We're bidding for a framework contract that a group of public card offices (ID cards, residence permits, transit passes) is putting out to tender. They want a six-axis collaborative arm that works next to a clerk. It finds cards in a slanted tray with a camera and picks them up one at a time. Call it 1,000 arms a year. They'll also fit their own grippers later, so it must carry 5 kg at an ISO 9409-1-50-4-M6 flange. With our card tool on, it has to pick straight down at cabinet-top level, 700 mm out from the base centre. All axes should do 180°/s, and the base and the tool should go a full turn either way. Repeatability of ±0.1 mm is enough.

It stands on their existing cabinet. There's a shelf 137 mm below the top, reached through a 180 mm round opening, with four M8 threads on a 150 mm circle and two opposite 6 mm dowel positions on the same circle. The cabinet has our control box, 48 V, the camera's line and a vacuum line at 0.6 bar below atmosphere. Keep mean power within 350 W. Two people lift the arm in, so stay under 27 kg with camera and tool. Offices and depots: IP54, 0 to 50 °C.

The tender scores safety and upkeep. The stop button has to hold the arm even if the software hangs, and in a power cut the outstretched tool may drop 10 mm at most. Their own technicians must be able to change a joint or a board on site without soldering. Lowest compliant price wins, so aim for about €6,000 to build.

The designer's answer:

**What 5 kg at full stretch asks of the shoulder**

The shoulder sets the size of everything else. I take 380 mm from shoulder to elbow and 322 mm from elbow to first wrist axis. The wrist adds up to √(120² + 113²) = 165 mm, so the flange reaches 867 mm from the shoulder axis. With estimated link masses, the shoulder holds 9.81 × (8.8×0.19 + 3.5×0.58 + 1.9×0.70 + 2.2×0.79 + 1.0×0.83 + 5×0.867) = 117 N m. The same sum gives about 50 N m at the elbow and 11 N m at the first wrist axis.

**Two joint sizes, not one or six**

One joint size for all six axes would be cheapest to tool. But a large joint weighs about 2.8 kg more than a small one. Three of them at the wrist would add about 60 N m at the shoulder and bring the arm to about 32 kg, over the limit. Six sizes would fit each load better, but mean six sets of tooling and spares. The €6,000 aim decides for two: large for base, shoulder and elbow, small for the wrists. The elbow's 50 N m is beyond the small joint.

**Folding past itself**

With upper arm and forearm in one plane, the elbow could not fold far. So each joint is a T-shaped housing: its output leaves at one end, and a branch at the side joins it to another link. The shoulder steps 150 mm sideways from the base axis and the elbow steps 150 mm back. The forearm therefore swings beside the upper arm and lies over the base axis.

**Torque, speed and backlash**

A planetary gear costs less, but 3 arcminutes of play is 0.76 mm at 867 mm. Strain wave gears of 101 to 1 avoid that, and each comes with a crossed roller bearing that carries the link.

| | Large | Small |
|---|---|---|
| Frameless motor | 1.8 N m | 0.5 N m |
| Lasting output | 1.8 × 101 × 0.70 = 127 N m | 0.5 × 101 × 0.75 = 37.9 N m |
| Gear limit, mean / peak | 140 / 204 N m | 39 / 54 N m |
| Brake at the output | 2.5 × 101 = 252.5 N m | 0.5 × 101 = 50.5 N m |

180°/s is 30 rpm, or 3,030 rpm at the motor, which is wound for 3,100 in the large size. The shoulder keeps 10 N m in hand. If the masses hold, that lets the centre of a 5 kg load stand 0.2 m beyond the flange when held still.

Each joint has a 17-bit ring on its output and another on its rotor. One output step is 2π × 867 / 131,072 = 0.04 mm at full reach. Collisions are sensed from motor current, because torque sensors in six joints would work against the price. At 180°/s the outstretched flange would strike a clerk at 3.14 × 0.867 = 2.7 m/s, so a safety-rated limit in the control box must hold arm and tool to 0.25 m/s. It lifts only while a scanner or gate at the box's safety input shows that nobody is in reach. The box works the speed out from each joint's encoders and opens the stop relay above the limit. It must be told the length of any other gripper. At full stretch the cups reach 702 + √(120² + 279²) = 1,006 mm from the shoulder axis. That leaves 0.25 / 1.006 = 0.25 rad/s, or 14°/s, at a cost in picking rate. Contact forces must still be measured to ISO/TS 15066 before release, and lower the limit if they are too high.

**Cast links and the joints between them**

A large housing cut from solid would start as a 142 × 126 × 135 mm block of 6.5 kg and leave mostly as chips. At 3,000 large housings a year, gravity die casting in A356 with machined seats is the better route. The last small housing uses the same casting as the other two, with a flat milled on for the camera. Both arms are cast over sand cores: the forearm is bent and widens at both ends, and the upper arm's bore runs parallel in the middle, with no draft for a steel core.

The upper arm's waist is 82 mm outside and 74 mm inside. At the gear's 204 N m peak it sees 204,000 / 18,200 = 11 MPa, against about 60 MPa that cast A356-T6 endures in fatigue, so strength leaves ample room.

Links join by a spigot in a socket, 114 mm or 76 mm across, with only 0.03 mm nominal play. Radial countersunk screws then draw the wall onto the spigot, and friction carries the torque: 12 M4 × 3.75 kN × 0.15 × 0.057 m = 385 N m, against the gear's 204 N m peak. A pin clocks each socket, an O-ring seals it, and a sprung stainless band covers the screws.

**Small parts and caps**

Flanges, motor casings and cable tubes are turned from 6061-T6 bar; rotor shafts are 42CrMo4. The front flange holds both the rotor bearing and the gear's pilot, cut in one set-up, because the rigid wave generator tolerates only 0.02 mm of run-out. The caps are A380 pressure die castings. A rib inside each large cap presses a soft pad onto the board's power switches and leads out the 5.6 W that they lose at 15 A.

Gears, motors, brakes, encoders, bearings, seals, plugs, camera and suction cups are bought.

**Getting wires through six turning joints**

Three power cores and a signal cable, 5.5 mm across together, run through the hollow shafts; the drives' 48 V core ends at the last joint. The harness comes in seven lengths between foot, driver boards and tool board, each ending in keyed plugs. A loop in the next link shares the twist. With about 245 mm of free length at a wrist, a full turn shears a core's skin by 6.28 × 1.1 / 245 = 2.8 % if it is all twist. That is hard on cable.

The wrist tubes have 9 mm bores, too small for a 7 mm camera cable and a 4 mm air tube besides. Those two go outside in a 17 mm conduit.

**Stopping without software**

The brakes are spring-applied and have a supply of their own. The stop button opens that at once, and the motor supply and gate enable 0.3 s later, through relay contacts. The springs then close whatever the controllers do. No joint has a hard stop; the controller alone limits the ranges.

**Picking a card**

Two 15 mm cups stand 34 mm apart, 49 mm overall, which fits within a card's 54 mm width. At 0.6 bar they pull 2 × 177 mm² × 0.06 N/mm² = 21 N. That is plenty for cards of about 0.05 N but not for 5 kg, which needs the offices' own grippers. Finding cards in the slanted tray and lifting only one is to be tested. The camera stands on the last housing and does not turn with the tool. Its leg is 102 mm from the axis, so that an angled plug in the tool socket, reaching 76 mm, passes it.

**Building and servicing**

Each drive is built on the bench, slid into its housing from the output end, and can be run before it joins the arm. The arm then goes up from the foot. The foot's 170 mm skirt passes the 180 mm cabinet opening, its cable socket lies below the cabinet top, and the base joint's screws lie above it. A driver board lies under three cap screws; on the last joint the lamp comes off first. The tool board is reached by taking off the tool flange. To change a joint, a technician takes off the bands at its sockets, pulls the clocking pins, undoes the radial screws, cuts the harness ties and unplugs it; at the wrists the power contacts are unpinned from their plug.

**Check against the brief**

- 5 kg at the flange: not shown yet. Holding it still takes 117 N m against 127 at the shoulder, only 8 % in hand on estimated masses. The links must be weighed, and lightened if they are over. Fast moves at full stretch, and the tilting load on the gears' bearings, are to be tested.
- Reach: met. With the cups at cabinet-top level the first wrist axis stands 196 mm above the shoulder and the second points outward, so √(702² − 196²) + 120 = 794 mm out and 120 mm sideways, 803 mm from the base centre.
- 180°/s: open, 3,030 rpm against 3,100 at lasting torque in the large joints. That is only 2 % in hand, so full speed with 5 kg at full stretch is to be tested. A faster winding would take over 15 A, and so larger plugs. With people in reach, the speed limit keeps the arm slower.
- Full turns of base and tool: missed with conduit and air tube on; only the bare arm makes them. The conduit and air tube can snag, so each cell sets its own limits. Both need guides that let them wind and unwind over a full turn either way, to be worked out and tested.
- ±0.1 mm: to be tested.
- Flange and cabinet interfaces: met by flange (four M6 on 50 mm) and foot (four 9 mm and two 6 mm holes on 150 mm), missed by the conduit, whose gland needs a hole of its own in the cabinet top. Will the offices allow it?
- Under 27 kg: met, 23.5 kg with camera and tool.
- 48 V: met. 350 W mean: to be tested.
- IP54 and 0 to 50 °C: to be tested. Joints, caps and sockets have seals, but the radial screws' threads run right through the spigots, with only thread lock to shut them. If they leak, they need a sealant.
- Stop without software: to be tested, together with the control box that holds the relay. For 0.3 s a hung controller can drive a large motor at 1.8 × 24 / 15 = 2.9 N m against its brake's 2.5, so the box must cut the motors at once if a joint doesn't slow.
- Drop in a power cut: estimated at 4 mm, but free fall in the brakes' 35 ms is already 9.81 × 0.035² / 2 = 6 mm, less what gear friction and the rotors' inertia hold back, plus the braking. To be worked out with 5 kg on, then tested; over 10 mm, it needs faster brakes.
- Board or joint changed without soldering: met.
- €6,000: not costed; quotes are to be got. Two joint sizes, shared castings and current sensing serve it.

Still open: the harness needs a longer loop or cores made for such twist, then a life test; and only the controller keeps the wrist off the base housing, which it can meet before the elbow's limit, so a hard stop or a safety-rated limit must be added.

Freeing a brake by hand needs the control box's controller and its standby and brake supplies. In a power cut a trapped clerk would stay pinned, so the box needs a battery that feeds all three, only while a release key is held. The arm takes 48 × (0.45 + 0.17) = 30 W with one brake freed; with 30 W more allowed for the controller, 20 Wh last 20 minutes. A freed shoulder or elbow drops, so someone must hold the arm up first.

Not yet in the model that follows:
- Guides for conduit and air tube: no release without them, as the brief asks for the full turns.
- Hole for the conduit's gland in the cabinet top: it waits for the offices' answer.
- Longer harness loop or cores made for the twist, and a hard stop or safety-rated limit that keeps the wrist off the base housing: no release without them.
- Speed limit, safety input, release battery and a motor cut-off for a joint that doesn't slow: the control box must get all four before release.

design.py (build123d, millimetres) builds the pieces and their assembly, and ends with product, the parts list, where each made piece names the folder of its shop programs. Its other words: bodies: what moves as one, the first standing still; joins: how the copies of a body hold; joints: a tree, each at 0 in the pose drawn; couples: gears, screws, belts and cables; cables: drawn only; order: each copy with the way it comes from, and how far; show: about six seconds of the product at work; stands: false if it is held, hung or bolted down; mounted: what a wall, door or bench holds; yearly: how many are made in a year; spec: the ratings, loads, sizes and flows of such a product; drives: what moves each axis; tools: tool points with their payload; tolerances: datums, sizes and fits that matter, by piece. Part 1 of 3:

FILE: design.py
"""White six-axis collaborative arm, 5 kg, with camera, suction tool and conduit."""

import functools
import math

from build123d import *


# ---------------------------------------------------------------- links and pose
SHOULDER_HEIGHT = 220  # the foot is sunk in the deck
UPPER_ARM = 380
FOREARM = 322
FOREARM_OFFSET = 150  # from the upper arm's plane back to the forearm's
LEAN = 41.5  # upper arm from upright
ELBOW_BEND = 120
WRIST_RISE = 29  # J5's axis above the level
WRIST_TURN = 5  # tool out of the arm's plane
TOOL_ROLL = 55

# ---------------------------------------------------------------- common to all joints
GAP = 1  # between a housing and the link that it turns
FIT = 0.04  # play of a spigot, off the shaft
SOCKET_FIT = 0.03  # the same between links, where the radial screws close it and clamp
CASING_FIT = 0.1  # the same for a motor casing in its housing
SNUG = 0.02  # the same for what carries an encoder ring
# The wave generator is rigid, and may run out by 0.02. Play of its ground pilot (h5) and of the flexspline's (h6), and the front bearing's press in its seat
CAM_FIT, HAT_FIT, SEAT_PRESS = 0.004, 0.008, 0.012
SQUEEZE = 0.3  # a rubber grommet over its hole
BOND = 0.05  # play of a bonded seat
BREAK = 0.5  # lead-in chamfer, and the break of a cut edge on a cast skin
EDGE = 0.3  # break of a socket's lip, and of the shoulder that meets it
LEDGE = 2.5  # floor of a socket, on which the output flange stops
SEAL_CORD, SEAL_CHAMFER = 1, 1.35  # O-ring in the corner of a socket, and the chamfer that squeezes it by a fifth
BAND_T, BAND_PLAY = 0.5, 0.1
LIP = 1  # at the mouth of a socket; it keeps the trim band in its seat
BAND_SPLIT = 0.6  # gap between a trim band's ends
SINK = 0.25  # radial screws and pins lie this far under the band
PIN_ANGLE, PIN_FLOAT = 90, 0.4  # of the clocking pin in a socket, and its room each way along the slot in the spigot
GROOVE_DEEP, GROOVE_WIDE = 0.75, 1.3  # of an O-ring's groove in a face, in cords
SLANT = 8  # of the seam between housing and cap
CAP_DRAFT = 1
CORE_DRAFT = 2
CAP_SEAT = 4  # metal under a cap screw's head
CAP_SCREW = 10
CAP_DISH = 1.5  # depth of a cap's sunken middle
CAP_ROOF = 2
CAP_WASHER = 0.5  # seals a cap screw, which stands inside the O-ring
PRINT = 18  # length of a core print
RATIO = 101  # output from the circular spline
GEAR_SCREWS, OUTPUT_SCREWS = 12, 16  # of both sizes of gear
MOTOR_RPM = 3100  # at lasting torque; 180 degrees a second take 3030
BEARING_W = 7
DOWEL_ANGLE, DOWEL_PLAY = 90, 0.1  # clocks gear, front flange, casing and housing
SET_M, SET_L = 2.5, 4  # set screws of the encoder rings
AIR_GAP = 0.7  # between an encoder ring and its reader
BOARD_T = 1.6
BOARD_ROOM = 1.2  # between a driver board and machined metal
WIRE = 2.2  # a core of the harness, 1.5 mm2, and its signal cable
WIRE_BEND = 3.2  # least radius, in diameters
GRIP_R, GRIP_ANGLE = 2.4, -20  # a grommet grips 48 V, 0 V, earth and the signal cable on this circle, clockwise from this angle
LAY_R = 1.65  # the circle that they lie on where they run together
BUNDLE_R = LAY_R + WIRE / 2
BUSH_LIP = 1.5  # of the bush in a cable tube's mouth
HARNESS_TIE = (2.5, 1)  # width and thickness
TIE_REACH, TIE_ANGLE = 5.5, 60  # from a standoff to the cores that are tied to it, and how far round from its outer side
EYE_T, EYE_REACH = 1.5, 9.5  # a tie with a screw eye: the eye's thickness, and from its screw to the cores
POST_ANGLES = (60, 180, 300)  # standoffs
BRAKE_ANGLES = (0, 120, 240)  # brake screws
TOP_POST = 8  # standoff between encoder reader and driver board
LUG_T = 0.8  # earth lug
STUD, CASING_THREAD = 6, 8  # of a standoff, and the thread that takes it
PITCH = {1.6: 0.35, 2: 0.4, 2.5: 0.45, 3: 0.5, 4: 0.7, 5: 0.8, 6: 1, 8: 1.25}
CLEAR = {2: 2.4, 2.5: 2.9, 3: 3.4, 4: 4.5, 5: 5.5, 6: 6.6, 8: 9}
HEAD = {2: 3.8, 2.5: 4.5, 3: 5.5, 4: 7, 5: 8.5, 6: 10, 8: 13}  # ISO 4762
KEY = {2: 1.5, 2.5: 2, 3: 2.5, 4: 3, 5: 4, 6: 5, 8: 6}
CSK = 2.24  # ISO 10642 head over thread
BOARD_TURN = 30  # of a driver board from the branch
# Plugs: poles, pitch, long, wide, from the socket's pins to where the plug begins, and the plug's length from there
# A mated MR30 is 16 long with its solder cups, a mated Micro-Fit 17.6 and a mated Nano-Fit 14.5
MR30_MALE, PICOBLADE = (3, 3.5, 11.5, 5.2, 4, 12), (5, 1.25, 8, 4)
PLUGS = {"Large power plug": (3, 3.5, 11.5, 5.2, 13.2, 7), "Large motor plug": MR30_MALE,
         "Small power plug": (3, 3, 9.9, 4.6, 8.9, 7.7), "Small motor plug": (3, 2.5, 8.4, 6.4, 7.1, 7.4),
         "Two-pole plug": (2, 1.25, 5.2, 4.2, 3.6, 1.6), "Five-pole plug": (5, 1.25, 7.5, 4.2, 3.6, 3.7), "Six-pole plug": (6, 1.25, 10.2, 4.2, 3.6, 1.6),
         "Seven-pole plug": (7, 1.25, 11.5, 4.2, 3.6, 1.6), "Ten-pole plug": (10, 1.25, 15.2, 4.2, 3.6, 1.6), "Thermistor plug": (2, 1, 3, 2.8, 2.9, 1.6),
         "Foot power coupler": MR30_MALE, "Foot signal coupler": (*PICOBLADE, 0, 8), "Foot signal plug": (*PICOBLADE, 8, 2)}
CAVITY_FLOOR, PLUG_KEY = 0.4, 0.4
PEG_D, PEG_AHEAD = 3, 4.32  # of a Micro-Fit socket, from its pins
LEADS = {"motor": 148, "thermistor": 166, "brake": 45, "encoder": 222}  # angles at which leads rise past a driver board


class Joint:
    """Sizes of a joint: large for J1 to J3, small for J4 to J6. z runs from the output to the cap, x along the branch."""

    def __init__(self, name):
        pick = lambda large, small: large if name == "Large" else small
        self.name = name
        # Outside
        self.r = pick(63, 43)
        self.end = pick(-70, -64)  # output end of the housing
        self.branch = pick(79, 55)  # mouth of the branch
        self.band = pick(12, 9)  # width of the trim band, depth of the socket under it
        self.blend = pick(3.5, 2.5)
        self.seam = pick(56, 40)
        self.top = pick(80, 58)
        self.edge = pick(7, 5)  # radius of the cap's edge
        self.dish_r = pick(47, 30)
        self.cap_r, self.cap_m = pick(54.5, 36), pick(3, 2.5)  # the cap's three screws
        self.span = self.branch + GAP - self.end  # from this joint's axis to the next one's branch axis
        # Walls
        self.wall = pick(4, 3.5)
        self.rim_r = pick(57.5, 38.7)
        self.boss = pick(4.5, 3.5)
        self.cap_wall, self.cap_boss = pick(4.2, 3.6), pick(5, 4)
        self.o_ring_r, self.cord, self.groove = pick(60.75, 41), pick(1.5, 1), pick(2, 1.5)
        # Socket and output flange
        self.spigot = pick(114, 76)
        self.m, self.n = pick(4, 3), pick(12, 8)  # thread of each ring of screws, and count of the radial ones
        self.radial_l, self.pin_l, self.pin_thread = pick(12, 10), pick(10, 8), pick(2, 1.6)
        self.rim_bore = pick(92, 62)
        self.arm_bore = pick(98, 62)
        self.seal_d, self.seal_w = pick(121, 82), pick(5, 4)
        self.nose = self.end - GAP - self.band  # front of the output flange
        self.web = self.nose + pick(9, 7)
        self.output_l = pick(20, 16)
        self.boss_d = pick(38, 27)  # holds the inner seal and the cable tube
        # Strain wave gear, hat type, on its crossed roller bearing
        self.size = pick(25, 17)
        self.gear_d, self.gear_pcd, self.gear_l = pick(110, 80), pick(102, 74), pick(40, 30)
        self.spline_d, self.output_pcd = pick(85, 60), pick(77, 54)
        self.teeth_d = pick(62.4, 43.2)
        self.race_d, self.roller = pick(88, 64), pick(5, 4)
        self.race_bore = pick(68, 47)
        self.hat_bore = pick(90, 66)
        self.gear_room = pick(113, 80.8)
        self.gear = self.end + 1  # front of the circular spline
        self.race = self.gear + pick(10, 6.5)
        self.hat = self.race + pick(18, 15)
        self.front = self.hat + pick(3, 2.5)  # front flange's face
        self.wave = (self.gear + 1, self.gear + pick(11, 8))
        self.wave_m, self.wave_pcd, self.wave_l = pick(3, 2), pick(32, 20.5), pick(10, 8)
        self.wave_head = self.wave[0] + self.wave_m + 0.2
        self.spline_ring_r, self.hat_ring_r = pick(33.75, 23.5), pick(46.25, 33.75)  # O-rings on the gear's two faces, between its grease and its screws
        # Frameless motor and its casing
        self.stator_d, self.stack_l, self.coil = pick(85, 60), pick(17, 10), pick(5.5, 4.5)
        self.gap_d, self.rotor_bore, self.stator_rim = pick(63, 43), pick(51, 33), pick(2.2, 1.8)
        self.casing_d = pick(92, 66)
        self.casing = self.front + pick(5, 4)
        self.seat = self.casing + pick(5, 4)  # the drive's seat in the housing
        self.seat_t, self.seat_edge = pick(11, 7), pick(2, 1)
        self.journal = self.casing + 2  # back of the front bearing
        self.stack = self.journal + 1 + self.coil
        self.bulkhead = self.stack + self.stack_l + self.coil + 2
        self.back = self.bulkhead + 11
        self.lead_r, self.lead_hole = pick(38.5, 26.5), pick(5, 4)
        # Two screws and a dowel make one unit of gear, front flange and casing
        self.keeper_m, self.keeper_l = pick(3, 2.5), pick(25, 20)
        self.keeper_head = self.seat - 0.5 - self.keeper_l
        self.dowel, self.dowel_l = self.hat - pick(3, 2), pick(20, 16)
        # Rotor shaft, bearings and seals
        self.front_bearing, self.rear_bearing = pick((40, 52, BEARING_W), (25, 37, BEARING_W)), pick((30, 42, BEARING_W), (20, 32, BEARING_W))
        self.tight = pick(0.015, 0.013)  # a journal over its bearing's bore
        self.shaft_seal_d, self.hub_d = pick(50, 32), pick(58, 41)
        self.hub = self.front - pick(12, 10)
        self.washer = pick((35, 41.6, 0.5, 2), (26.4, 31.6, 0.4, 1.6))  # bore, outside, sheet, working height
        self.shaft_bore = pick(22, 14)
        self.relief = (pick(38, 25), self.stack - 1.5, self.stack + self.stack_l - pick(3, 1))  # bored out under the rotor: diameter, from, to
        self.land = self.front_bearing[0] - FIT  # on which the shaft seal runs
        self.shaft = self.wave[1] - pick(2, 1.5)  # shoulder that the wave generator is screwed to
        self.inner_seal = pick((25, 32, 4), (16, 22, 3))  # between the shaft's nose and the output flange: bore, outside, width
        self.seal_floor = self.gear - self.inner_seal[2]
        self.nose_d, self.tip = self.inner_seal[0] - FIT, self.seal_floor + 0.6
        self.cam_pilot = self.inner_seal[0] - CAM_FIT  # the rest of the nose, which centres the wave generator
        self.flat, self.tail_d = pick(14, 9.1), self.rear_bearing[0] - SNUG
        self.tube_d, self.tube_bore = pick(21, 13), pick(17, 9)
        self.bush_d, self.bush_l = self.tube_bore + 1, 8  # seat of the bush in the tube's mouth
        self.tube_bearing = pick((20, 27, 4), (12, 18, 4))
        self.tube_seat = self.tube_bearing[0] - SNUG
        # Brake, rotor hub, encoders and board
        self.brake_d, self.brake_pcd, self.brake_t = pick(72, 48), pick(64, 41), pick(20, 13)
        self.brake_l = pick(20, 16)
        self.brake_head = self.brake_l - CASING_THREAD + 1
        self.post_r, self.post_l = pick(41, 28), self.brake_t + 10
        self.tail = self.back + self.brake_t + 4  # end of the shaft
        self.steady = self.tail + 0.3  # front of the tube bearing
        self.ring_d, self.ring_bore = pick(44, 30), pick(33, 23)
        self.motor_ring = self.tail + 1
        self.reader = self.back + self.post_l
        self.output_ring = self.reader + BOARD_T + AIR_GAP
        self.board, self.board_r = self.reader + BOARD_T + TOP_POST, self.post_r + 4
        self.tube_end = self.board - 1.5
        self.phase = pick(2, 1.4)
        # The large board lifts off over its plugs, and the small one over the unpinned contacts of its power plug
        self.board_hole = pick(16, 10)
        self.board_flat = pick(None, (29.5, -66))  # lets the branch's plugs pass between board and housing: distance, angle
        # Sockets on the board: x, y and turn. The two for power lie flat, with their middle pin there and their mouth toward -y
        self.sockets = {"tube power": (*pick((-12.5, -21.5), (-11, -9.5)), 180), "branch power": (*pick((12.5, -21.5), (11.5, -6)), 180),
                        "tube bus": (*pick((19, -7), (14.5, -0.5)), pick(270, 0)),
                        "branch bus": (*pick((35.5, -7), (25.3, -6.4)), 270), "motor": (0, pick(38, 27), 0), "brake": (*pick((37.4, 3.6), (26.5, 2.6)), 270),
                        "encoder": (*pick((-37, -0.4), (-26.2, 0)), 90), "service": (*pick((-19.5, -14), (-21.3, -12.8)), pick(0, 90)),
                        "thermistor": (*pick((-15.3, 35.5), (-10.9, 25.3)), 0)}
        # The harness lies in a loop in the branch, and is tied to the last standoff beyond it
        self.loop_x, self.loop_r = self.branch - self.band - 8.5, pick(25, 20)
        self.loop_low, self.tie = self.seat + self.seat_t + 5, self.back + self.brake_t + 2
        # N m: the motor's lasting torque, what the gear and its seals make of it, the gear's limits for mean and peak torque, and the brake
        self.torque, self.efficiency = pick(1.8, 0.5), pick(0.7, 0.75)
        self.rated = int(self.torque * RATIO * self.efficiency)
        self.mean, self.peak = pick(140, 39), pick(204, 54)
        self.brake = pick(2.5, 0.5)
        self.pick = pick


LARGE, SMALL = Joint("Large"), Joint("Small")

# ---------------------------------------------------------------- heat path of the large driver boards
# A rib of the cap presses a soft pad onto the metal tops of the six switches. The 5.6 W that the bridge loses at 15 A take 14 K to cross the pad
BRIDGE_ROW, SWITCH_H = 28.5, 1  # from the board's middle, and over its face
RIB_L, RIB_W = 60, 3  # at its tip
PAD_W, PAD_T, PAD_SQUEEZE = 5, 2, 0.4

# ---------------------------------------------------------------- foot
FOOT_D, FOOT_T, FOOT_WALL, FOOT_DRAFT = 170, 10, 4.5, 1
FOOT_FLOOR = 102  # closes the room of the cable socket
FOOT_PCD, FOOT_M = 150, 8
FOOT_PIN = 6
FOOT_TOP = SHOULDER_HEIGHT + LARGE.end - GAP
DECK = FOOT_TOP - LARGE.band
INLET_Z, INLET_M, INLET_FACE = 122, 16, 63
EARTH_AT, ANCHOR_AT, COUPLERS_AT = (-22, -26), (26, -EYE_REACH), (-6, -16.5)  # bosses for the earth lugs, and for the ties of harness and couplers
BOSS_TOP, BOSS_THREAD = FOOT_FLOOR + 7, 7.5
FOOT_LOOP, FOOT_LOOP_Z = 40, 128.5  # half the width of the harness's loop, and its height
POWER_PAIR, SIGNAL_PAIR = (-4, -4), (0, 7.5)  # where the couplers on the socket's tails meet the harness's plugs

# ---------------------------------------------------------------- arms
FLARE = [(0, 63), (8, 61.5), (18, 55), (28, 46.5), (42, 42), (60, 41)]  # upper arm: from each end, radius
ARM_WALL = 4
ARM_LENGTH = UPPER_ARM - 2 * LARGE.branch
FOREARM_MOUTH = FOREARM_OFFSET + LARGE.end - GAP
FOREARM_END = FOREARM - SMALL.branch
# Round sections of the forearm, each by its (x, z) inside and outside the bend
BEND = [((63, 67), (-63, 67)), ((63.3, 61), (-61, 50)), ((64.5, 56), (-55, 32)), ((67, 51.5), (-44, 14)),
        ((71, 47.5), (-28, -3)), ((77, 44.5), (-6, -17)), ((86, 42), (22, -27.5)), ((99, 40), (56, -33)),
        ((118, 38), (94, -35)), ((142, 36), (132, -35)), ((168, 35), (166, -35)), ((194, 35), (194, -35)),
        ((218, 35), (218, -35)), ((238, 37), (238, -37)), ((254, 41.5), (254, -41.5)), ((FOREARM_END, 43), (FOREARM_END, -43))]
FOREARM_WALLS = [8.5, 6, 4.5, *[ARM_WALL] * 10, 4.5, 7.5, 12]  # at each section

# ---------------------------------------------------------------- lamp on J6
COLLAR_TOP = 58
LAMP_BASE, LAMP_TOP, LAMP_EDGE, LAMP_WALL = COLLAR_TOP + 2.7, 77, 8, 2
BEZEL_D, BEZEL = 64, LAMP_TOP - 0.4  # sunken ring round the key
KEY_D, KEY_T = 46, 1
LAMP_LENS = BEZEL - KEY_T - 0.2
KEY_HOLE, KEY_TAIL = 7.5, (-14, 0)  # passes the plug of the key's tail, beside the dome
LAMP_SCREW_R, LAMP_PAD, LAMP_SCREW = 28, 1.5, 8
LAMP_WELL, WELL_PLUG = 5.6, 4  # mouth of a screw's well, and the length of the plug that shuts it
LAMP_BOARD_R, LAMP_HOLE = 37, 12
LAMP_SOCKETS = {"lamp": (15, 0), "key": (-7.5, 13)}
LAMP_BOARD = COLLAR_TOP + LAMP_PAD
LAMP_SEAT = LAMP_BOARD + BOARD_T + LAMP_WALL
GASKET = (38.7, 42.8, 4)  # radii and free thickness of the foam, which is squeezed by a third

# ---------------------------------------------------------------- tool flange: ISO 9409-1-50-4-M6
TOOL_MOUTH = SMALL.end - GAP
TOOL_BODY, TOOL_FACE, TOOL_FLOOR = -106.5, -113, -99
ISO_D, ISO_PCD, ISO_M, ISO_THREAD = 63, 50, 6, 9  # the tap's depth, with its lead
ISO_RECESS, ISO_DEEP, ISO_PIN = 31.5, 6.2, 6
PIN_L, PIN_OUT = 10, 4  # the tool's pin, and how far it stands out of the flange
PILOT, PIN_SLOT = 5.8, 2  # the tool plate's pilot finds the recess before the pin finds its radial slot
BUTTON_Z, BUTTON_M = -84, 12
PORT_Z, PORT_M = -87, 16
SPOT_R = 41.5  # spot faces of button and socket
TOOL_POST_R, TOOL_POST, TOOL_BOARD_R = 19.5, 6, 25
TOOL_POST_ANGLES = (60, 120, 270)
TOOL_SOCKETS = {"power": (0, 3.3), "bus": (5.2, -1.8), "port": (-17.5, 0), "button": (20, -4)}
TAIL_R, TAIL_Z = 32, -92  # the tool socket's tail lies round the board

# ---------------------------------------------------------------- suction tool and camera
PLATE_T, ROD_D, ROD_L, ROD_M, ROD_THREAD = 7, 16, 85, 6, 14
BAR_L, BAR_W, BAR_T, BAR_R = 50, 20, 8, 4
CUP_PITCH, CUP_D = 34, 15
STEM_M, STEM_UP, STEM_DOWN = 8, 8, 55
ROD_SEAT, ROD_PIN, ROD_PIN_L, ROD_PIN_R = 1, 2.5, 6, 5.5  # a recess centres each end of the rod, and a dowel clocks it
ROD_PIN_PRESS, ROD_PIN_SLIP = (ROD_PIN, ROD_PIN_L / 2), (ROD_PIN + SNUG, ROD_PIN_L / 2 + 0.5)  # its reamed holes, in the rod and in plate and bar
PLATE_FACE = TOOL_FACE - PLATE_T
BAR_TOP = PLATE_FACE - ROD_L
ROD_ENDS = (BAR_TOP - ROD_SEAT, PLATE_FACE + ROD_SEAT)
CUP_SEAT = BAR_TOP - STEM_DOWN - BAR_T
STEM_TOP = Pos(0, 0, BAR_T + STEM_UP)
CUPS_ANGLE = 125
# The camera's bracket is screwed and doweled to a flat on the housing of J6, which a boss backs inside
CAMERA_ANGLE = 202  # from the branch
FLAT_X, FLAT_Z = 41.5, (-30, 21)
BOSS_X, BOSS_W = 34.5, 14
BRACKET_T, BRACKET_FACE, BRACKET_Z, BRACKET_EDGE = 12, 51, (-29, 6), 3
BRACKET_M, BRACKET_SCREWS = 4, (-11, 1)
BRACKET_PIN, BRACKET_PIN_L, BRACKET_PINS = 3, 8, (-23, -5)  # the first in a slot, the second in a hole
# Its arm holds the camera 25 clear of an angled M12 plug in the tool socket, which reaches 76 from the axis, and 45 clear of the teach button
LEG_X, KNEE_Z, ARM_ROOT = 102, -52, -18
CAMERA_W, CAMERA_Z, LENS_D, LENS_L = 34, (-156, -86), 26, 14
CAMERA_AT = (LEG_X + CAMERA_W / 2, -(BRACKET_T + CAMERA_W) / 2)
CAMERA_HOLES = [(-10, -96), (10, -96), (0, -120)]

# ---------------------------------------------------------------- conduit
CONDUIT_D = 17
STRAP_W, STRAP_T = 26, 1.5
STRAP_X, STRAP_EYE = 226, FLARE[-1][1] + STRAP_T + CONDUIT_D / 2 + 0.5
TIE_W, TIE_T = 3.6, 1.2
WRIST_TIES, WRIST_TIE_W, WRIST_TIE_HEAD = (-50, -59), 4.8, 35
AIR_D, AIR_ANGLE = 4, 152  # the air tube, and where it passes under those ties
# A P-clip on the housing's flat, above the bracket, squeezes the end of the conduit
CLIP_Z, CLIP_W, CLIP_T, CLIP_M, CLIP_HOLE = 14, 12, 0.8, 5, 16
CLIP_EYE = CONDUIT_D / 2 + 1.5 + CLIP_T
GLAND_AT, GLAND_H = (-316, -44), 40  # the gland is screwed into the deck of the cabinet, which is left out

UP, DOWN = (Align.CENTER, Align.CENTER, Align.MIN), (Align.CENTER, Align.CENTER, Align.MAX)


# ================================================================ helpers
def polar(r, angle, z=0):
    return r * math.cos(math.radians(angle)), r * math.sin(math.radians(angle)), z


def slope(degrees):
    return math.tan(math.radians(degrees))


def broken(corners):
    """The outline through corners (r, z); a third number is that corner's chamfer."""
    points = []
    for k, (r, z, *size) in enumerate(corners):
        for other in (corners[k - 1], corners[(k + 1) % len(corners)]) if size else ():
            share = size[0] / math.dist((r, z), other[:2])
            points.append((r + (other[0] - r) * share, z + (other[1] - z) * share))
        points += [] if size else [(r, z)]
    return points


def half_section(corners, plane=Plane.XZ):
    return plane * Face(Wire.make_polygon(broken(corners)))


def ring_section(bore, outside, z0, z1, edge=0):
    size = (edge,) if edge else ()
    return half_section([(bore / 2, z0, *size), (outside / 2, z0, *size), (outside / 2, z1, *size), (bore / 2, z1, *size)])


def ring_of(d, count, z, start=0, down=False):
    """Places on a bolt circle; down: for what enters from below."""
    return [Pos(polar(d / 2, start + 360 * k / count, z)) * Rot(180 * down, 0, 0) for k in range(count)]


def radial(r, angle, z):
    """A place on a round wall, with z pointing outward."""
    return Rot(0, 0, angle) * Pos(r, 0, z) * Rot(0, 90, 0)


def drill(places, d, depth):
    with Locations(*places):
        Cylinder(d / 2, depth, align=DOWN, mode=Mode.SUBTRACT)


def break_rim(face, r, size):
    """Chamfers a cut face where it meets a round skin of that radius; the metal lies toward the face's z."""
    revolve(face * half_section([(r - size - 0.2, -0.2), (r + 1, -0.2), (r + 1, size + 1)]), Axis(face.position, face.z_axis.direction), mode=Mode.SUBTRACT)


def tap_drill_depth(m, depth):
    return depth + 3 * PITCH[m]


def tap(places, m, depth):
    """Blind threads, drilled three pitches deeper."""
    drill(places, m, depth)
    drill(places, m - PITCH[m], tap_drill_depth(m, depth))


# ================================================================ socket and spigot
# A socket's frame lies in its mouth, with z outward. Countersunk screws and a pin go radially into the spigot.
def radial_screws(j, mouth=Location()):
    return [mouth * radial(j.r - BAND_T - SINK, 360 * (k + 0.5) / j.n, -(j.band + LIP) / 2) for k in range(j.n)]


def radial_pin(j, mouth=Location()):
    return mouth * radial(j.r - BAND_T - SINK, PIN_ANGLE, -(j.band + LIP) / 2)


def socket_section(j):
    """The wall of a socket: bore, mouth, lip and the band's seat."""
    seat, bore = j.r - BAND_T, j.spigot / 2
    return [(bore, -j.band), (bore, 0, BREAK), (j.r, 0, EDGE), (j.r, -LIP), (seat, -LIP), (seat, -j.band)]


def cut_socket(j, mouth):
    """Faces the mouth, bores it, turns the band's seat and drills the ring of holes."""
    turned = [(0, -j.band), *socket_section(j), (j.r + 4, -j.band), (j.r + 4, 12), (0, 12)]
    revolve(mouth * half_section(turned), Axis(mouth.position, mouth.z_axis.direction), mode=Mode.SUBTRACT)
    drill_socket(j, mouth)


def drill_socket(j, mouth):
    wall, head = j.r - j.spigot / 2 + 0.5, CSK * j.m / 2
    drill(radial_screws(j, mouth), CLEAR[j.m], wall)
    with Locations(*[place * Pos(0, 0, 1) for place in radial_screws(j, mouth)]):
        Cone(j.m / 2, head + 1, head + 1 - j.m / 2, align=DOWN, mode=Mode.SUBTRACT)
    drill([radial_pin(j, mouth) * Pos(0, 0, 1)], j.m, wall + 1)


def slot(place, wide, room, depth):
    """For a pin, which has so much room each way along the place's x."""
    with BuildSketch(place) as outline:
        SlotCenterToCenter(2 * room, wide + SNUG)
    extrude(outline.sketch, amount=-depth, mode=Mode.SUBTRACT)


def slot_depth(j):
    return j.pin_l + 0.3


def drill_spigot(j, mouth, bore):
    """Threads through a spigot that lies in that mouth, and the slot in which the pin clocks it; the stop alone places it along its axis."""
    drill(radial_screws(j, mouth), j.m, j.r - bore / 2 + 1)
    slot(radial_pin(j, mouth), j.m, PIN_FLOAT, slot_depth(j))


def branch_mouth(j):
    return Pos(j.branch, 0, 0) * Rot(0, 90, 0)


# ================================================================ housings and caps
def seam_plane(j):
    return Plane((0, 0, j.seam), x_dir=(1, 0, slope(SLANT)), z_dir=(-slope(SLANT), 0, 1))


def cap_screws(j, lift=0):
    """The cap's three screws, where they cross the slanted seam; one stands over the branch."""
    spots = [polar(j.cap_r, angle) for angle in (0, 120, 240)]
    return [Pos(x, y, j.seam + x * slope(SLANT) + lift) for x, y, _ in spots]


@functools.cache
def housing_skin(j):
    """Barrel and branch, blended, with stock on all three ends."""
    root = j.branch - j.band
    with BuildPart() as skin:
        with Locations((0, 0, j.end - 6)):
            Cylinder(j.r, j.top - j.end + 6, rotation=(0, 0, 180), align=UP)
        revolve(half_section([(0, 0), (j.branch + 6, 0), (j.branch + 6, j.r), (0, j.r - 1.2)]), Axis.X)
        fillet([e for e in skin.edges() if e.geom_type not in (GeomType.LINE, GeomType.CIRCLE)], j.blend)
        revolve(half_section([(root, 0), (j.branch + 6, 0), (j.branch + 6, j.r + 1), (root + 2, j.r + 0.8), (root, j.r - 1)]), Axis.X)
    return skin.part


@functools.cache
def housing_core(j):
    """The room inside, with its prints: a ring for the drive's seat, a rim and three bosses for the cap."""
    inside, pilot, ledge, root = j.r - j.wall, j.casing_d / 2 - 1.5, j.spigot / 2 - LEDGE, j.branch - j.band
    rim = j.seam - j.r * slope(SLANT) - 5
    with BuildPart() as core:
        revolve(half_section([(0, j.end - PRINT), (inside, j.end - PRINT), (inside, rim - 4), (j.rim_r, rim), (j.rim_r, j.top + 10), (0, j.top + 10)],
                             Plane.XZ.rotated((0, 0, 180))), Axis.Z)
        low, high = j.seat - 1.5, j.seat + j.seat_t
        seat = [(pilot, low, 1), (inside - 1.5, low), (inside + 0.5, low - 2), (inside + 0.5, high + 1.4), (inside - 0.9, high), (pilot, high, 1)]
        revolve(half_section(seat, Plane.XZ.rotated((0, 0, 180))), Axis.Z, mode=Mode.SUBTRACT)
        revolve(half_section([(0, 0), (j.branch + PRINT, 0), (j.branch + PRINT, ledge), (root - 3, ledge), (root - 8, inside - 1), (0, inside - 2)]), Axis.X)
        with BuildSketch(Plane.XZ.rotated((0, 0, 180))) as bridge:  # the ring goes on across the branch, with a round edge under the harness's loop
            Polygon(*broken([(pilot, low, 1), (inside + 0.5, low, 1), (inside + 0.5, high), (pilot, high, 1)]), align=None)
            fillet(bridge.vertices().group_by(Axis.Y)[-1].sort_by(Axis.X)[-1], j.seat_edge)
        revolve(axis=Axis.Z, mode=Mode.SUBTRACT)
        for screw, angle in zip(cap_screws(j, -13), (0, 120, 240)):
            with BuildSketch(Plane.XY.offset(screw.position.Z)):
                with Locations(Rot(0, 0, angle) * Pos(j.cap_r + 3, 0)):
                    SlotCenterToCenter(6, 2 * j.boss)
            extrude(amount=60, mode=Mode.SUBTRACT)
        if j is SMALL:  # boss for a bracket
            with BuildSketch(Plane.XY.offset(high - 2)):
                with Locations(Rot(0, 0, CAMERA_ANGLE) * Pos(BOSS_X, 0)):
                    RectangleRounded(j.r - BOSS_X, BOSS_W, 2, align=(Align.MIN, Align.CENTER))
            extrude(amount=FLAT_Z[1] - high + 3, mode=Mode.SUBTRACT)
    return core.part


def housing_bore(j):
    """Seats of the output seal and of the drive, from the mouth inward."""
    return [(j.seal_d / 2 + BREAK, j.end), (j.seal_d / 2, j.end + BREAK), (j.seal_d / 2, j.end + j.seal_w), (j.gear_room / 2, j.end + j.seal_w),
            (j.gear_room / 2, j.seat), (j.casing_d / 2 + BREAK, j.seat), (j.casing_d / 2, j.seat + BREAK), (j.casing_d / 2, j.seat + j.seat_t + 1)]


def gear_screws(j, z):
    return ring_of(j.gear_pcd, GEAR_SCREWS, z, 180 / GEAR_SCREWS, down=True)


def keeper_screws(j, z):
    return ring_of(j.gear_pcd, 2, z, down=True)


def dowel_hole(j, z):
    return ring_of(j.gear_pcd, 1, z, DOWEL_ANGLE, down=True)


@functools.cache
def housing(j):
    with BuildPart() as shell:
        add(housing_skin(j))
        add(housing_core(j), mode=Mode.SUBTRACT)
        split(bisect_by=seam_plane(j), keep=Keep.BOTTOM)
        turned = [(0, j.end - 10), (j.r + 1, j.end - 10), (j.r + 1, j.end), *housing_bore(j), (0, j.seat + j.seat_t + 1)]
        revolve(half_section(turned, Plane.XZ.rotated((0, 0, 180))), Axis.Z, mode=Mode.SUBTRACT)
        break_rim(Pos(0, 0, j.end) * Rot(0, 0, 180), j.r, BREAK)
        cut_socket(j, branch_mouth(j))
        tap(gear_screws(j, j.seat), j.m, j.seat_t + 2 * PITCH[j.m])
        drill(dowel_hole(j, j.seat), j.m + DOWEL_PLAY, j.seat_t + 0.5)
        drill([Pos(0, 0, j.top)], 2 * (j.board_r + BOARD_ROOM), j.top - j.tail)  # takes the small housing's bosses back from the board
        with BuildSketch(seam_plane(j)):  # O-ring groove
            Circle(j.o_ring_r + j.groove / 2)
            Circle(j.o_ring_r - j.groove / 2, mode=Mode.SUBTRACT)
        extrude(amount=-GROOVE_DEEP * j.cord, mode=Mode.SUBTRACT)
        tap(cap_screws(j, 0.5), j.cap_m, CAP_SCREW - CAP_SEAT + 2)
    return shell.part


def make_large_housing():
    return housing(LARGE)


def make_small_housing():
    return housing(SMALL)


def on_flat(heights, x=FLAT_X, angle=CAMERA_ANGLE):
    return [radial(x, angle, z) for z in heights]


def make_hand_housing():
    """The small housing's casting, with the flat, the threads and the dowel holes for the camera's bracket and the conduit's clip."""
    (low, high), run = FLAT_Z, SMALL.r - FLAT_X + 1
    with BuildPart() as shell:
        add(housing(SMALL))
        with BuildSketch(Plane.XZ.rotated((0, 0, CAMERA_ANGLE))):  # both ends run out at 45 degrees
            Polygon((FLAT_X, low), (FLAT_X + run, low - run), (FLAT_X + run, high + run), (FLAT_X, high), align=None)
        extrude(amount=SMALL.r / 2, both=True, mode=Mode.SUBTRACT)
        drill(on_flat(BRACKET_SCREWS), BRACKET_M, FLAT_X - BOSS_X)
        drill(on_flat([CLIP_Z]), CLIP_M, FLAT_X - BOSS_X)
        ream(on_flat(BRACKET_PINS), BRACKET_PIN, BRACKET_PIN_L / 2, point=140)
    return shell.part


def cap_skin(j, top, edge, dish):
    """The outside of a cap, run on past the seam."""
    low, lean = j.seam - 20, slope(CAP_DRAFT)
    middle = [(j.dish_r + 1, top), (j.dish_r, top - dish), (0, top - dish)] if dish else [(0, top)]
    outline = half_section([(0, low), (j.r + 20 * lean, low), (j.r - (top - j.seam) * lean, top), *middle], Plane.XZ.rotated((0, 0, 180)))
    with BuildPart() as skin:
        revolve(outline, Axis.Z)
        fillet(skin.edges().filter_by(GeomType.CIRCLE).group_by(Axis.Z)[-1].sort_by(SortBy.RADIUS)[-1], edge)
        if dish:
            fillet([e for e in skin.edges().filter_by(GeomType.CIRCLE) if j.dish_r - 0.1 < e.radius < j.dish_r + 1.1], 0.8)
    return skin.part


def cap_room(j, top, edge, dish):
    """The inside of a cap, between its screw bosses."""
    low, roof, lean = j.seam - 20, top - dish - CAP_ROOF, slope(CORE_DRAFT)
    wall = j.r - j.cap_wall
    outline = [(0, low), (wall + 20 * lean, low), (wall - (roof - j.seam) * lean, roof), (0, roof)]
    with BuildPart() as room:
        revolve(half_section(outline, Plane.XZ.rotated((0, 0, 180))), Axis.Z)
        fillet(room.edges().filter_by(GeomType.CIRCLE).sort_by(Axis.Z)[-1], max(edge - j.cap_wall, 1))
        with BuildSketch(Plane.XY.offset(top)):
            with PolarLocations(j.cap_r + 5, 3):
                SlotCenterToCenter(10, 2 * (j.cap_boss + (top - j.seam) * lean))
        extrude(amount=low - top - 1, taper=CORE_DRAFT, mode=Mode.SUBTRACT)
    return room.part


def cap_wells(j, top):
    """Cored wells of the screw heads."""
    with BuildPart() as wells:
        for seat in cap_screws(j, CAP_SEAT):
            deep, r = top + 1 - seat.position.Z, HEAD[j.cap_m] / 2 + 0.25
            with Locations(seat):
                Cone(r, r + deep * slope(CORE_DRAFT), deep, align=UP)
    return wells.part


def on_posts(j):
    return Pos(0, 0, j.board) * Rot(0, 0, BOARD_TURN)


ON_BRIDGE = on_posts(LARGE) * Pos(0, BRIDGE_ROW, BOARD_T + SWITCH_H)


def cap_casting(j, skin, top, edge, dish, stock=0):
    with BuildPart() as shell:
        add(skin)
        add(cap_room(j, top, edge, dish), mode=Mode.SUBTRACT)
        split(bisect_by=seam_plane(j).offset(-stock), keep=Keep.TOP)
        add(cap_wells(j, top), mode=Mode.SUBTRACT)
        if j is LARGE:  # the rib that cools the bridge
            tip = ON_BRIDGE * Pos(0, 0, PAD_T - PAD_SQUEEZE)
            with BuildSketch(tip):
                SlotOverall(RIB_L, RIB_W)
            extrude(amount=top - dish - CAP_ROOF / 2 - tip.position.Z, taper=-CORE_DRAFT)
            fillet([e for e in shell.edges(Select.LAST) if e.center().Z > top - dish - CAP_ROOF - 0.1], 1)
    return shell.part


def make_thermal_pad():
    with BuildPart() as pad:
        Box(RIB_L, PAD_W, PAD_T, align=UP)
    return pad.part


def cap(j):
    with BuildPart() as shell:
        add(cap_casting(j, cap_skin(j, j.top, j.edge, CAP_DISH), j.top, j.edge, CAP_DISH))
        drill(cap_screws(j, CAP_SEAT), CLEAR[j.cap_m], CAP_SEAT + 1)
    return shell.part


def make_large_cap():
    return cap(LARGE)


def make_small_cap():
    return cap(SMALL)


def trim_band(j):
    """Spring strip that closes round a socket and hides its screws."""
    split_angle = math.degrees(BAND_SPLIT / j.r)
    with BuildPart() as band:
        section = Rot(0, 0, 180 + split_angle / 2) * ring_section(2 * (j.r - BAND_T), 2 * j.r, BAND_PLAY - j.band, -LIP - BAND_PLAY)
        revolve(section, Axis.Z, 360 - split_angle)
    return band.part


def make_large_trim_band():
    return trim_band(LARGE)


def make_small_trim_band():
    return trim_band(SMALL)


# ================================================================ lamp on J6
def lamp_screws(z):
    return [Pos(polar(LAMP_SCREW_R, angle, z)) for angle in POST_ANGLES]


def collar_skin():
    with BuildPart() as skin:
        add(cap_skin(SMALL, COLLAR_TOP, 0.5, 0))
        with Locations(*lamp_screws(COLLAR_TOP)):  # pads under the lamp board
            Cone(3.6, 3.3, LAMP_PAD, align=UP)
    return skin.part


def collar_casting(stock=0):
    roof = COLLAR_TOP - CAP_ROOF
    with BuildPart() as collar:
        add(cap_casting(SMALL, collar_skin(), COLLAR_TOP, 0.5, 0, stock))
        with Locations(*lamp_screws(roof)):
            Cone(3, 3.4, 2.5, align=DOWN)
    return collar.part


def make_lamp_collar():
    with BuildPart() as collar:
        add(collar_casting())
        drill(cap_screws(SMALL, CAP_SEAT), CLEAR[SMALL.cap_m], CAP_SEAT + 1)
        drill(lamp_screws(LAMP_BOARD), 2.5, 10)
        drill([Pos(0, 0, COLLAR_TOP)], LAMP_HOLE, 4)
    return collar.part


def make_lamp_gasket():
    with BuildPart() as gasket:
        with BuildSketch():
            Circle(GASKET[1])
            Circle(GASKET[0], mode=Mode.SUBTRACT)
        extrude(amount=GASKET[2])
    return gasket.part


def light_ring_skin():
    r, well = SMALL.r, LAMP_LENS
    lean = (LAMP_TOP - LAMP_BASE) * slope(2)
    with BuildPart() as skin:
        revolve(half_section([(0, LAMP_BASE), (r, LAMP_BASE), (r - lean, LAMP_TOP), (BEZEL_D / 2 + 0.2, LAMP_TOP), (BEZEL_D / 2, BEZEL), (KEY_D / 2 + 0.5, BEZEL),
                              (KEY_D / 2 + 0.2, well), (0, well)]), Axis.Z)
        fillet(skin.edges().filter_by(GeomType.CIRCLE).group_by(Axis.Z)[-1].sort_by(SortBy.RADIUS)[-1], LAMP_EDGE)
    return skin.part


def light_ring_room():
    """Inside the light ring: three hollow posts stand on the lamp board."""
    r, roof, foot = SMALL.r - LAMP_WALL - 0.5, BEZEL - LAMP_WALL, LAMP_BOARD + BOARD_T
    well = LAMP_LENS - LAMP_WALL
    with BuildPart() as room:
        revolve(half_section([(0, LAMP_BASE), (r, LAMP_BASE), (r - 0.5, roof), (KEY_D / 2 + 2, roof), (KEY_D / 2 + 0.3, well), (0, well)]), Axis.Z)
        fillet(room.edges().filter_by(GeomType.CIRCLE).group_by(Axis.Z)[-1].sort_by(SortBy.RADIUS)[-1], LAMP_EDGE - LAMP_WALL)
        with Locations(*lamp_screws(foot)):
            Cone(3.9, 4.3, roof - foot, align=UP, mode=Mode.SUBTRACT)
    return room.part


def light_ring_holes():
    """Screw wells."""
    with BuildPart() as holes:
        with Locations(*lamp_screws(LAMP_SEAT)):
            Cone(2.5, LAMP_WELL / 2, BEZEL - LAMP_SEAT, align=UP)
            Cone(1.45, 1.55, LAMP_WALL, align=DOWN)
    return holes.part


def light_ring_moulding():
    with BuildPart() as ring:
        add(light_ring_skin())
        add(light_ring_room(), mode=Mode.SUBTRACT)
        add(light_ring_holes(), mode=Mode.SUBTRACT)
    return ring.part


def make_light_ring():
    with BuildPart() as ring:
        add(light_ring_moulding())
        drill([Pos(*KEY_TAIL, LAMP_LENS)], KEY_HOLE, LAMP_WALL)
    return ring.part


def make_well_plug():
    """Seals a screw's well and lies flush."""
    with BuildPart() as plug:
        Cone((LAMP_WELL - 0.2 + SQUEEZE) / 2, (LAMP_WELL + SQUEEZE) / 2, WELL_PLUG, align=DOWN)
    return plug.part


def make_lamp_key():
    with BuildPart() as key:
        Cylinder(KEY_D / 2, KEY_T, align=UP)
        Cone(8, 6.5, KEY_T + 0.6, align=UP)
    return key.part


# ================================================================ foot and arms
FOOT_MOUTH = Pos(0, 0, FOOT_TOP)
INLET = radial(INLET_FACE, 180, INLET_Z)
FOOT_BOSSES = [Pos(*boss, BOSS_TOP) for boss in (EARTH_AT, ANCHOR_AT, COUPLERS_AT)]


def foot_skin(z):
    return LARGE.r + 0.9 + (DECK - z) * slope(FOOT_DRAFT)


def foot_bolts(z):
    return ring_of(FOOT_PCD, 4, z, 45)


def foot_pins(z):
    return ring_of(FOOT_PCD, 2, z, 90)


def foot_casting(stock=0):
    """The foot as it leaves the die: a cup on a skirt."""
    j, lean, under = LARGE, slope(FOOT_DRAFT), FOOT_FLOOR - FOOT_WALL
    bore, top = j.spigot / 2 - LEDGE, FOOT_TOP + stock
    outline = [(0, under), (foot_skin(under) - FOOT_WALL, under, 3), (foot_skin(-stock) - FOOT_WALL, -stock), (FOOT_D / 2 + stock * slope(3), -stock),
               (FOOT_D / 2 - FOOT_T * slope(3), FOOT_T, 1.5), (foot_skin(FOOT_T), FOOT_T, 1), (foot_skin(top), top), (bore + (top - DECK) * lean, top),
               (bore - (DECK - FOOT_FLOOR) * lean, FOOT_FLOOR, 3), (0, FOOT_FLOOR)]
    with BuildPart() as foot:
        revolve(half_section(outline), Axis.Z)
        with Locations(*FOOT_BOSSES):
            Cone(5, 4.4, BOSS_TOP - FOOT_FLOOR, align=DOWN)
    return foot.part


def make_foot():
    with BuildPart() as foot:
        add(foot_casting())
        cut_socket(LARGE, FOOT_MOUTH)
        break_rim(Pos(0, 0, DECK) * Rot(180, 0, 0), foot_skin(DECK), BREAK)
        drill(foot_bolts(FOOT_T), CLEAR[FOOT_M], FOOT_T)
        drill(foot_pins(FOOT_T), FOOT_PIN, FOOT_T)
        chamfer(foot.edges().filter_by_position(Axis.Z, 0, FOOT_T).filter_by(GeomType.CIRCLE).filter_by(lambda edge: edge.radius < FOOT_M), BREAK)
        chamfer(foot.edges().group_by(Axis.Z)[0].filter_by(lambda edge: edge.radius > FOOT_M), BREAK)
        drill([INLET * Pos(0, 0, 5)], INLET_M + 5, 5)
        drill([INLET], INLET_M, 12)
        tap(FOOT_BOSSES, 3, BOSS_THREAD)
    return foot.part


ARM_MOUTHS = [Location(), Pos(0, 0, ARM_LENGTH) * Rot(180, 0, 0)]  # the sockets that the upper arm lies in


def arm_body(flare, ends):
    """A waisted body about z: the flare and then the ends (z, r), from each side."""
    lower = [(r, z) for z, r in flare]
    upper = [(r, ARM_LENGTH - z) for z, r in reversed(flare)]
    with BuildPart() as body:
        with BuildSketch(Plane.XZ):
            with BuildLine():
                Spline(*lower, tangents=((0, 1), (0, 1)))
                Line(lower[-1], upper[0])
                Spline(*upper, tangents=((0, 1), (0, 1)))
                Polyline(upper[-1], *[(r, ARM_LENGTH - z) for z, r in ends], *[(r, z) for z, r in reversed(ends)], lower[0])
            make_face()
        revolve(axis=Axis.Z)
    return body.part


def upper_arm_core():
    """Inside of the upper arm, with its prints."""
    bore, far = LARGE.arm_bore / 2, -LARGE.band - PRINT
    return arm_body([(4, bore), (12, bore - 0.8), (21, 44.6), (30, 40.3), (43, 37.7), (60, FLARE[-1][1] - ARM_WALL)], [(far, bore), (far, 0)])


def spigot_outline(j):
    """An arm's spigot from its shoulder to its tip, as (z, r)."""
    r, tip, lead = (j.spigot - SOCKET_FIT) / 2, BREAK - j.band, SEAL_CHAMFER - BREAK
    return [(0, r), (tip + lead, r), (tip, r - lead)]


def make_upper_arm():
    with BuildPart() as arm:
        add(arm_body(FLARE, [*spigot_outline(LARGE), (BREAK - LARGE.band, 0)]))
        add(upper_arm_core(), mode=Mode.SUBTRACT)
        for mouth in ARM_MOUTHS:
            break_rim(mouth, LARGE.r, EDGE)
            drill_spigot(LARGE, mouth, LARGE.arm_bore)
    return arm.part


ELBOW_SOCKET = Pos(0, 0, FOREARM_MOUTH)
WRIST_SOCKET = Pos(FOREARM, 0, 0) * Rot(0, 180, 0) * branch_mouth(SMALL)


@functools.cache
def horn(hollow=False):
    """The forearm's body through its round sections, or the room in it."""
    rails = [[], []]
    for (inner, outer), wall in zip(BEND, FOREARM_WALLS):
        a, b = Vector(inner[0], 0, inner[1]), Vector(outer[0], 0, outer[1])
        step = (b - a).normalized() * wall * hollow
        rails[0].append(a + step)
        rails[1].append(b - step)
    knots, rows = list(range(len(BEND))), 2 * len(BEND) - 2
    inner, outer = (Edge.make_spline(rail, parameters=knots) for rail in rails)
    grid = []
    for k in range(rows + 1):
        a, b = (Vector(rail.geom_adaptor().Value(knots[-1] * k / rows)) for rail in (inner, outer))
        grid.append([(a + b) / 2 + (a - b) / 2 * x + Vector(0, (a - b).length / 2 * y, 0) for x, y, _ in (polar(1, 10 * n) for n in range(19))])
    side = Face.make_surface_from_array_of_points(grid, tol=0.005, min_deg=3, max_deg=4)
    sides = [side, side.mirror(Plane.XZ)]
    rims = [[face.edges().sort_by(axis)[-1] for face in sides] for axis in (Axis.Z, Axis.X)]
    return Solid(Shell([*sides, *(Face(Wire(rim)) for rim in rims)])).fix()


def make_forearm():
    spigot = [(r, z) for z, r in spigot_outline(SMALL)]
    with BuildPart() as arm:
        add(horn())
        add(horn(hollow=True), mode=Mode.SUBTRACT)
        with BuildPart():
            revolve(ELBOW_SOCKET * half_section(socket_section(LARGE)), Axis.Z)
            drill_socket(LARGE, ELBOW_SOCKET)
        with BuildPart():
            revolve(WRIST_SOCKET * half_section([*spigot, (SMALL.arm_bore / 2 + 0.3, spigot[-1][1]), (SMALL.arm_bore / 2 + 0.3, 0)]), Axis.X)
            drill_spigot(SMALL, WRIST_SOCKET, SMALL.arm_bore)
        break_rim(WRIST_SOCKET, SMALL.r, EDGE)
    return arm.part


# ================================================================ made pieces of a drive
def output_mouth(j):
    return Pos(0, 0, j.end - GAP)


def output_screws(j, z):
    return ring_of(j.output_pcd, OUTPUT_SCREWS, z, down=True)


def output_flange_section(j):
    r, back, register = (j.spigot - SOCKET_FIT) / 2, j.end + j.seal_w, (j.spline_d + FIT) / 2
    seal, bore = j.inner_seal[1] / 2, j.tube_bearing[0] / 2
    return [(bore, j.nose, 0.3), (r, j.nose, SEAL_CHAMFER), (r, back, 0.8), (register, back, BREAK), (register, j.gear),
            (seal, j.gear, 0.3), (seal, j.seal_floor), (bore, j.seal_floor, 0.1)]


def gear_groove(j, r, face, side):
    """For an O-ring in a face that lies on the gear; the metal is on that side of it."""
    wide = GROOVE_WIDE * j.cord
    revolve(ring_section(2 * r - wide, 2 * r + wide, face, face + side * GROOVE_DEEP * j.cord), Axis.Z, mode=Mode.SUBTRACT)

def output_flange(j):
    with BuildPart() as flange:
        revolve(half_section(output_flange_section(j)), Axis.Z)
        revolve(ring_section(j.boss_d, j.rim_bore, j.nose, j.web), Axis.Z, mode=Mode.SUBTRACT)
        gear_groove(j, j.spline_ring_r, j.gear, -1)
        drill(output_screws(j, j.web), CLEAR[j.m], j.gear - j.web)
        drill_spigot(j, output_mouth(j), j.rim_bore)
    return flange.part


def make_large_output_flange():
    return output_flange(LARGE)


def make_small_output_flange():
    return output_flange(SMALL)


def cable_tube_section(j):
    """Bonded in the output flange. Its far end slides in the tube bearing and carries the output's encoder ring."""
    bore, bonded, seat, r = j.tube_bore / 2, (j.tube_bearing[0] - BOND) / 2, j.tube_seat / 2, j.tube_d / 2
    mouth, floor = j.bush_d / 2, j.nose + j.bush_l + 0.5
    return [(mouth, j.nose, 0.3), (bonded, j.nose, 0.3), (bonded, j.seal_floor), (r, j.seal_floor), (r, j.tail - 0.5), (seat, j.tail - 0.5),
            (seat, j.tube_end, 0.4), (bore, j.tube_end, 0.3), (bore, floor + 2), (mouth, floor)]


def cable_tube(j):
    with BuildPart() as tube:
        revolve(half_section(cable_tube_section(j)), Axis.Z)
    return tube.part


def make_large_cable_tube():
    return cable_tube(LARGE)


def make_small_cable_tube():
    return cable_tube(SMALL)


def front_flange_section(j):
    """Carries the front bearing and the seal between gear and motor, and centres the flexspline. It goes onto the bearing warm, with retaining compound."""
    seal, bearing, r = j.shaft_seal_d / 2, (j.front_bearing[1] - SEAT_PRESS) / 2, j.gear_d / 2
    hat, stator, shoulder = (j.hat_bore - HAT_FIT) / 2, (j.stator_d + BOND - FIT) / 2, j.journal - BEARING_W
    return [(seal, j.hub, BREAK), (j.hub_d / 2, j.hub, BREAK), (j.hub_d / 2, j.front - 1.2), (hat, j.front - 1.2, 0.3), (hat, j.front), (r, j.front, BREAK),
            (r, j.casing, BREAK), (stator, j.casing), (stator, j.journal, BREAK), (bearing, j.journal, BREAK), (bearing, shoulder), (bearing - 2.2, shoulder),
            (bearing - 2.2, shoulder - 1), (seal - 2, shoulder - 1), (seal - 2, j.hub + 4), (seal, j.hub + 4)]


def front_flange(j):
    with BuildPart() as flange:
        revolve(half_section(front_flange_section(j)), Axis.Z)
        gear_groove(j, j.hat_ring_r, j.front, 1)
        drill(gear_screws(j, j.front), CLEAR[j.m], j.casing - j.front)
        drill(keeper_screws(j, j.front), CLEAR[j.keeper_m], j.casing - j.front)
        drill(dowel_hole(j, j.front), j.m + DOWEL_PLAY, j.casing - j.front)
    return flange.part


def make_large_front_flange():
    return front_flange(LARGE)


def make_small_front_flange():
    return front_flange(SMALL)


def motor_casing_section(j):
    stator, coil, bearing = (j.stator_d + BOND) / 2, j.stator_d / 2 - j.stator_rim + 1, j.rear_bearing[1] / 2
    r, floor, opening = (j.casing_d - CASING_FIT) / 2, j.bulkhead + BEARING_W + j.washer[3], j.washer[0] / 2 - 0.2
    return [(stator, j.casing, BREAK), (j.gear_d / 2, j.casing, BREAK), (j.gear_d / 2, j.seat, BREAK), (r, j.seat), (r, j.back, BREAK), (opening, j.back, 0.3),
            (opening, floor), (bearing, floor), (bearing, j.bulkhead, BREAK), (coil, j.bulkhead), (coil, j.stack + j.stack_l), (stator, j.stack + j.stack_l)]


def posts(j, z):
    return [Pos(polar(j.post_r, angle, z)) * Rot(0, 0, angle) for angle in POST_ANGLES]


def brake_screws(j, z):
    return [Pos(polar(j.brake_pcd / 2, angle, z)) for angle in BRAKE_ANGLES]


def lead_hole(j, lead):
    return Pos(polar(j.lead_r - 0.5, LEADS[lead], j.back))


def motor_casing(j):
    with BuildPart() as casing:
        revolve(half_section(motor_casing_section(j)), Axis.Z)
        drill(gear_screws(j, j.casing), CLEAR[j.m], j.seat - j.casing)
        drill(keeper_screws(j, j.casing), j.keeper_m, j.seat - j.casing)
        drill(dowel_hole(j, j.casing), j.m, j.seat - j.casing)
        tap(posts(j, j.back) + brake_screws(j, j.back), 3, CASING_THREAD)
        drill([lead_hole(j, "motor")], j.lead_hole, j.back - j.bulkhead)
        drill([lead_hole(j, "thermistor")], CLEAR[3], j.back - j.bulkhead)
    return casing.part


def make_large_motor_casing():
    return motor_casing(LARGE)


def make_small_motor_casing():
    return motor_casing(SMALL)


def rotor_shaft_section(j):
    front, rear, rotor, bore = j.front_bearing[0] / 2, j.rear_bearing[0] / 2, (j.rotor_bore - BOND) / 2, j.shaft_bore / 2
    magnets, seat, tail = (j.stack - 2, j.stack + j.stack_l + 2), j.journal - BEARING_W - 1, j.tail_d / 2
    return [(bore, j.tip, 0.2), (j.nose_d / 2, j.tip, 0.4), (j.nose_d / 2, j.wave[0] - 0.5), (j.cam_pilot / 2, j.wave[0]), (j.cam_pilot / 2, j.shaft),
            (j.land / 2, j.shaft, BREAK), (j.land / 2, seat - 0.5), (front + j.tight / 2, seat), (front + j.tight / 2, j.journal),
            (front + 1.7, j.journal), (front + 1.7, magnets[0] - 2), (rotor + 1.5, magnets[0] - 2), (rotor + 1.5, magnets[0]), (rotor, magnets[0]),
            (rotor, magnets[1], BREAK), (rear + 1.7, magnets[1]), (rear + 1.7, j.bulkhead), (rear + j.tight / 2, j.bulkhead), (rear + j.tight / 2, j.bulkhead + BEARING_W + 1),
            (tail, j.bulkhead + BEARING_W + 1.5), (tail, j.tail, 0.3), (bore, j.tail, 0.3)]


def wave_screws(j, z):
    return ring_of(j.wave_pcd, 4, z, 45, down=True)


def wave_thread(j):
    return j.wave_head + j.wave_l - j.shaft + 2 * PITCH[j.wave_m]


def rotor_shaft(j):
    with BuildPart() as shaft:
        revolve(half_section(rotor_shaft_section(j)), Axis.Z)
        revolve(ring_section(0, *j.relief), Axis.Z, mode=Mode.SUBTRACT)
        tap(wave_screws(j, j.shaft), j.wave_m, wave_thread(j))
        with Locations((j.flat - FIT / 2, 0, j.back)):  # flat for the brake's disc and the hub's set screw
            Box(5, 30, j.tail - j.back, align=(Align.MIN, Align.CENTER, Align.MIN), mode=Mode.SUBTRACT)
    return shaft.part


def make_large_rotor_shaft():
    return rotor_shaft(LARGE)


def make_small_rotor_shaft():
    return rotor_shaft(SMALL)


def rotor_hub_section(j):
    """Slips over the end of the shaft. It holds the tube bearing inside, and the motor's encoder ring outside."""
    bore, seat, ring = j.rear_bearing[0] / 2, (j.tube_bearing[1] - SNUG / 2) / 2, (j.ring_bore - BOND) / 2
    front, floor, r = j.tail - 6, j.steady + j.tube_bearing[2], bore + 3.5
    return [(bore, front, 0.3), (r, front, 0.3), (r, j.motor_ring), (ring, j.motor_ring), (ring, floor + 0.7, 0.3), (seat - 0.8, floor + 0.7), (seat - 0.8, floor),
            (seat, floor), (seat, j.tail, 0.2), (bore, j.tail)]


def hub_screw(j):
    return radial(j.flat - FIT / 2 + SET_L, 0, j.tail - 2.2)


def rotor_hub(j):
    with BuildPart() as hub:
        revolve(half_section(rotor_hub_section(j)), Axis.Z)
        drill([hub_screw(j) * Pos(0, 0, 1)], SET_M, SET_L + 1)
    return hub.part


def make_large_rotor_hub():
    return rotor_hub(LARGE)


def make_small_rotor_hub():
    return rotor_hub(SMALL)


def round_board(r, hole, screws, screw_d, micro_fits=(), flat=None):
    with BuildPart() as board:
        Cylinder(r, BOARD_T, align=UP)
        if hole:
            drill([Pos(0, 0, BOARD_T)], hole, BOARD_T)
        if flat:
            split(bisect_by=Plane(radial(*flat, 0)), keep=Keep.BOTTOM)
        drill(screws, screw_d, BOARD_T)
        for x, y, turn in micro_fits:
            drill([Pos(x, y, BOARD_T) * Pos(polar(PEG_AHEAD, turn + 90))], PEG_D, BOARD_T)
    return board.part


def board_holes(j):
    return [Rot(0, 0, -BOARD_TURN) * post for post in posts(j, BOARD_T)]


def make_large_driver_board():
    return round_board(LARGE.board_r, LARGE.board_hole, board_holes(LARGE), 3.2)


def make_small_driver_board():
    return round_board(SMALL.board_r, SMALL.board_hole, board_holes(SMALL), 3.2, [SMALL.sockets["tube power"]], SMALL.board_flat)


def make_lamp_board():
    return round_board(LAMP_BOARD_R, LAMP_HOLE, lamp_screws(BOARD_T), 2.7)


def tool_posts(z):
    return [Pos(polar(TOOL_POST_R, angle, z)) for angle in TOOL_POST_ANGLES]


def make_tool_board():
    return round_board(TOOL_BOARD_R, 0, tool_posts(BOARD_T), 3.2, [(*TOOL_SOCKETS["power"], 0)])


# ================================================================ bought pieces of a drive
def make_circular_spline(j):
    with BuildPart() as spline:
        revolve(ring_section(j.teeth_d + 0.2, j.spline_d, j.gear, j.race, 0.3), Axis.Z)
        drill(output_screws(j, j.gear), CLEAR[j.m], j.race - j.gear)
    return spline.part


def make_flexspline(j):
    r, skin, rim = j.teeth_d / 2, j.hat + 0.5, j.hat_bore / 2
    with BuildPart() as hat:
        revolve(half_section([(r - 0.6, j.gear + 0.5), (r, j.gear + 0.5), (r, skin), (rim, skin), (rim, j.hat), (j.gear_d / 2, j.hat), (j.gear_d / 2, j.front),
                              (rim, j.front), (rim, skin + 0.5), (r - 0.6, skin + 0.5)]), Axis.Z)
        drill(gear_screws(j, j.hat), CLEAR[j.m], j.front - j.hat)
        drill(keeper_screws(j, j.hat), CLEAR[j.keeper_m], j.front - j.hat)
        drill(dowel_hole(j, j.hat), j.m + DOWEL_PLAY, j.front - j.hat)
    return hat.part
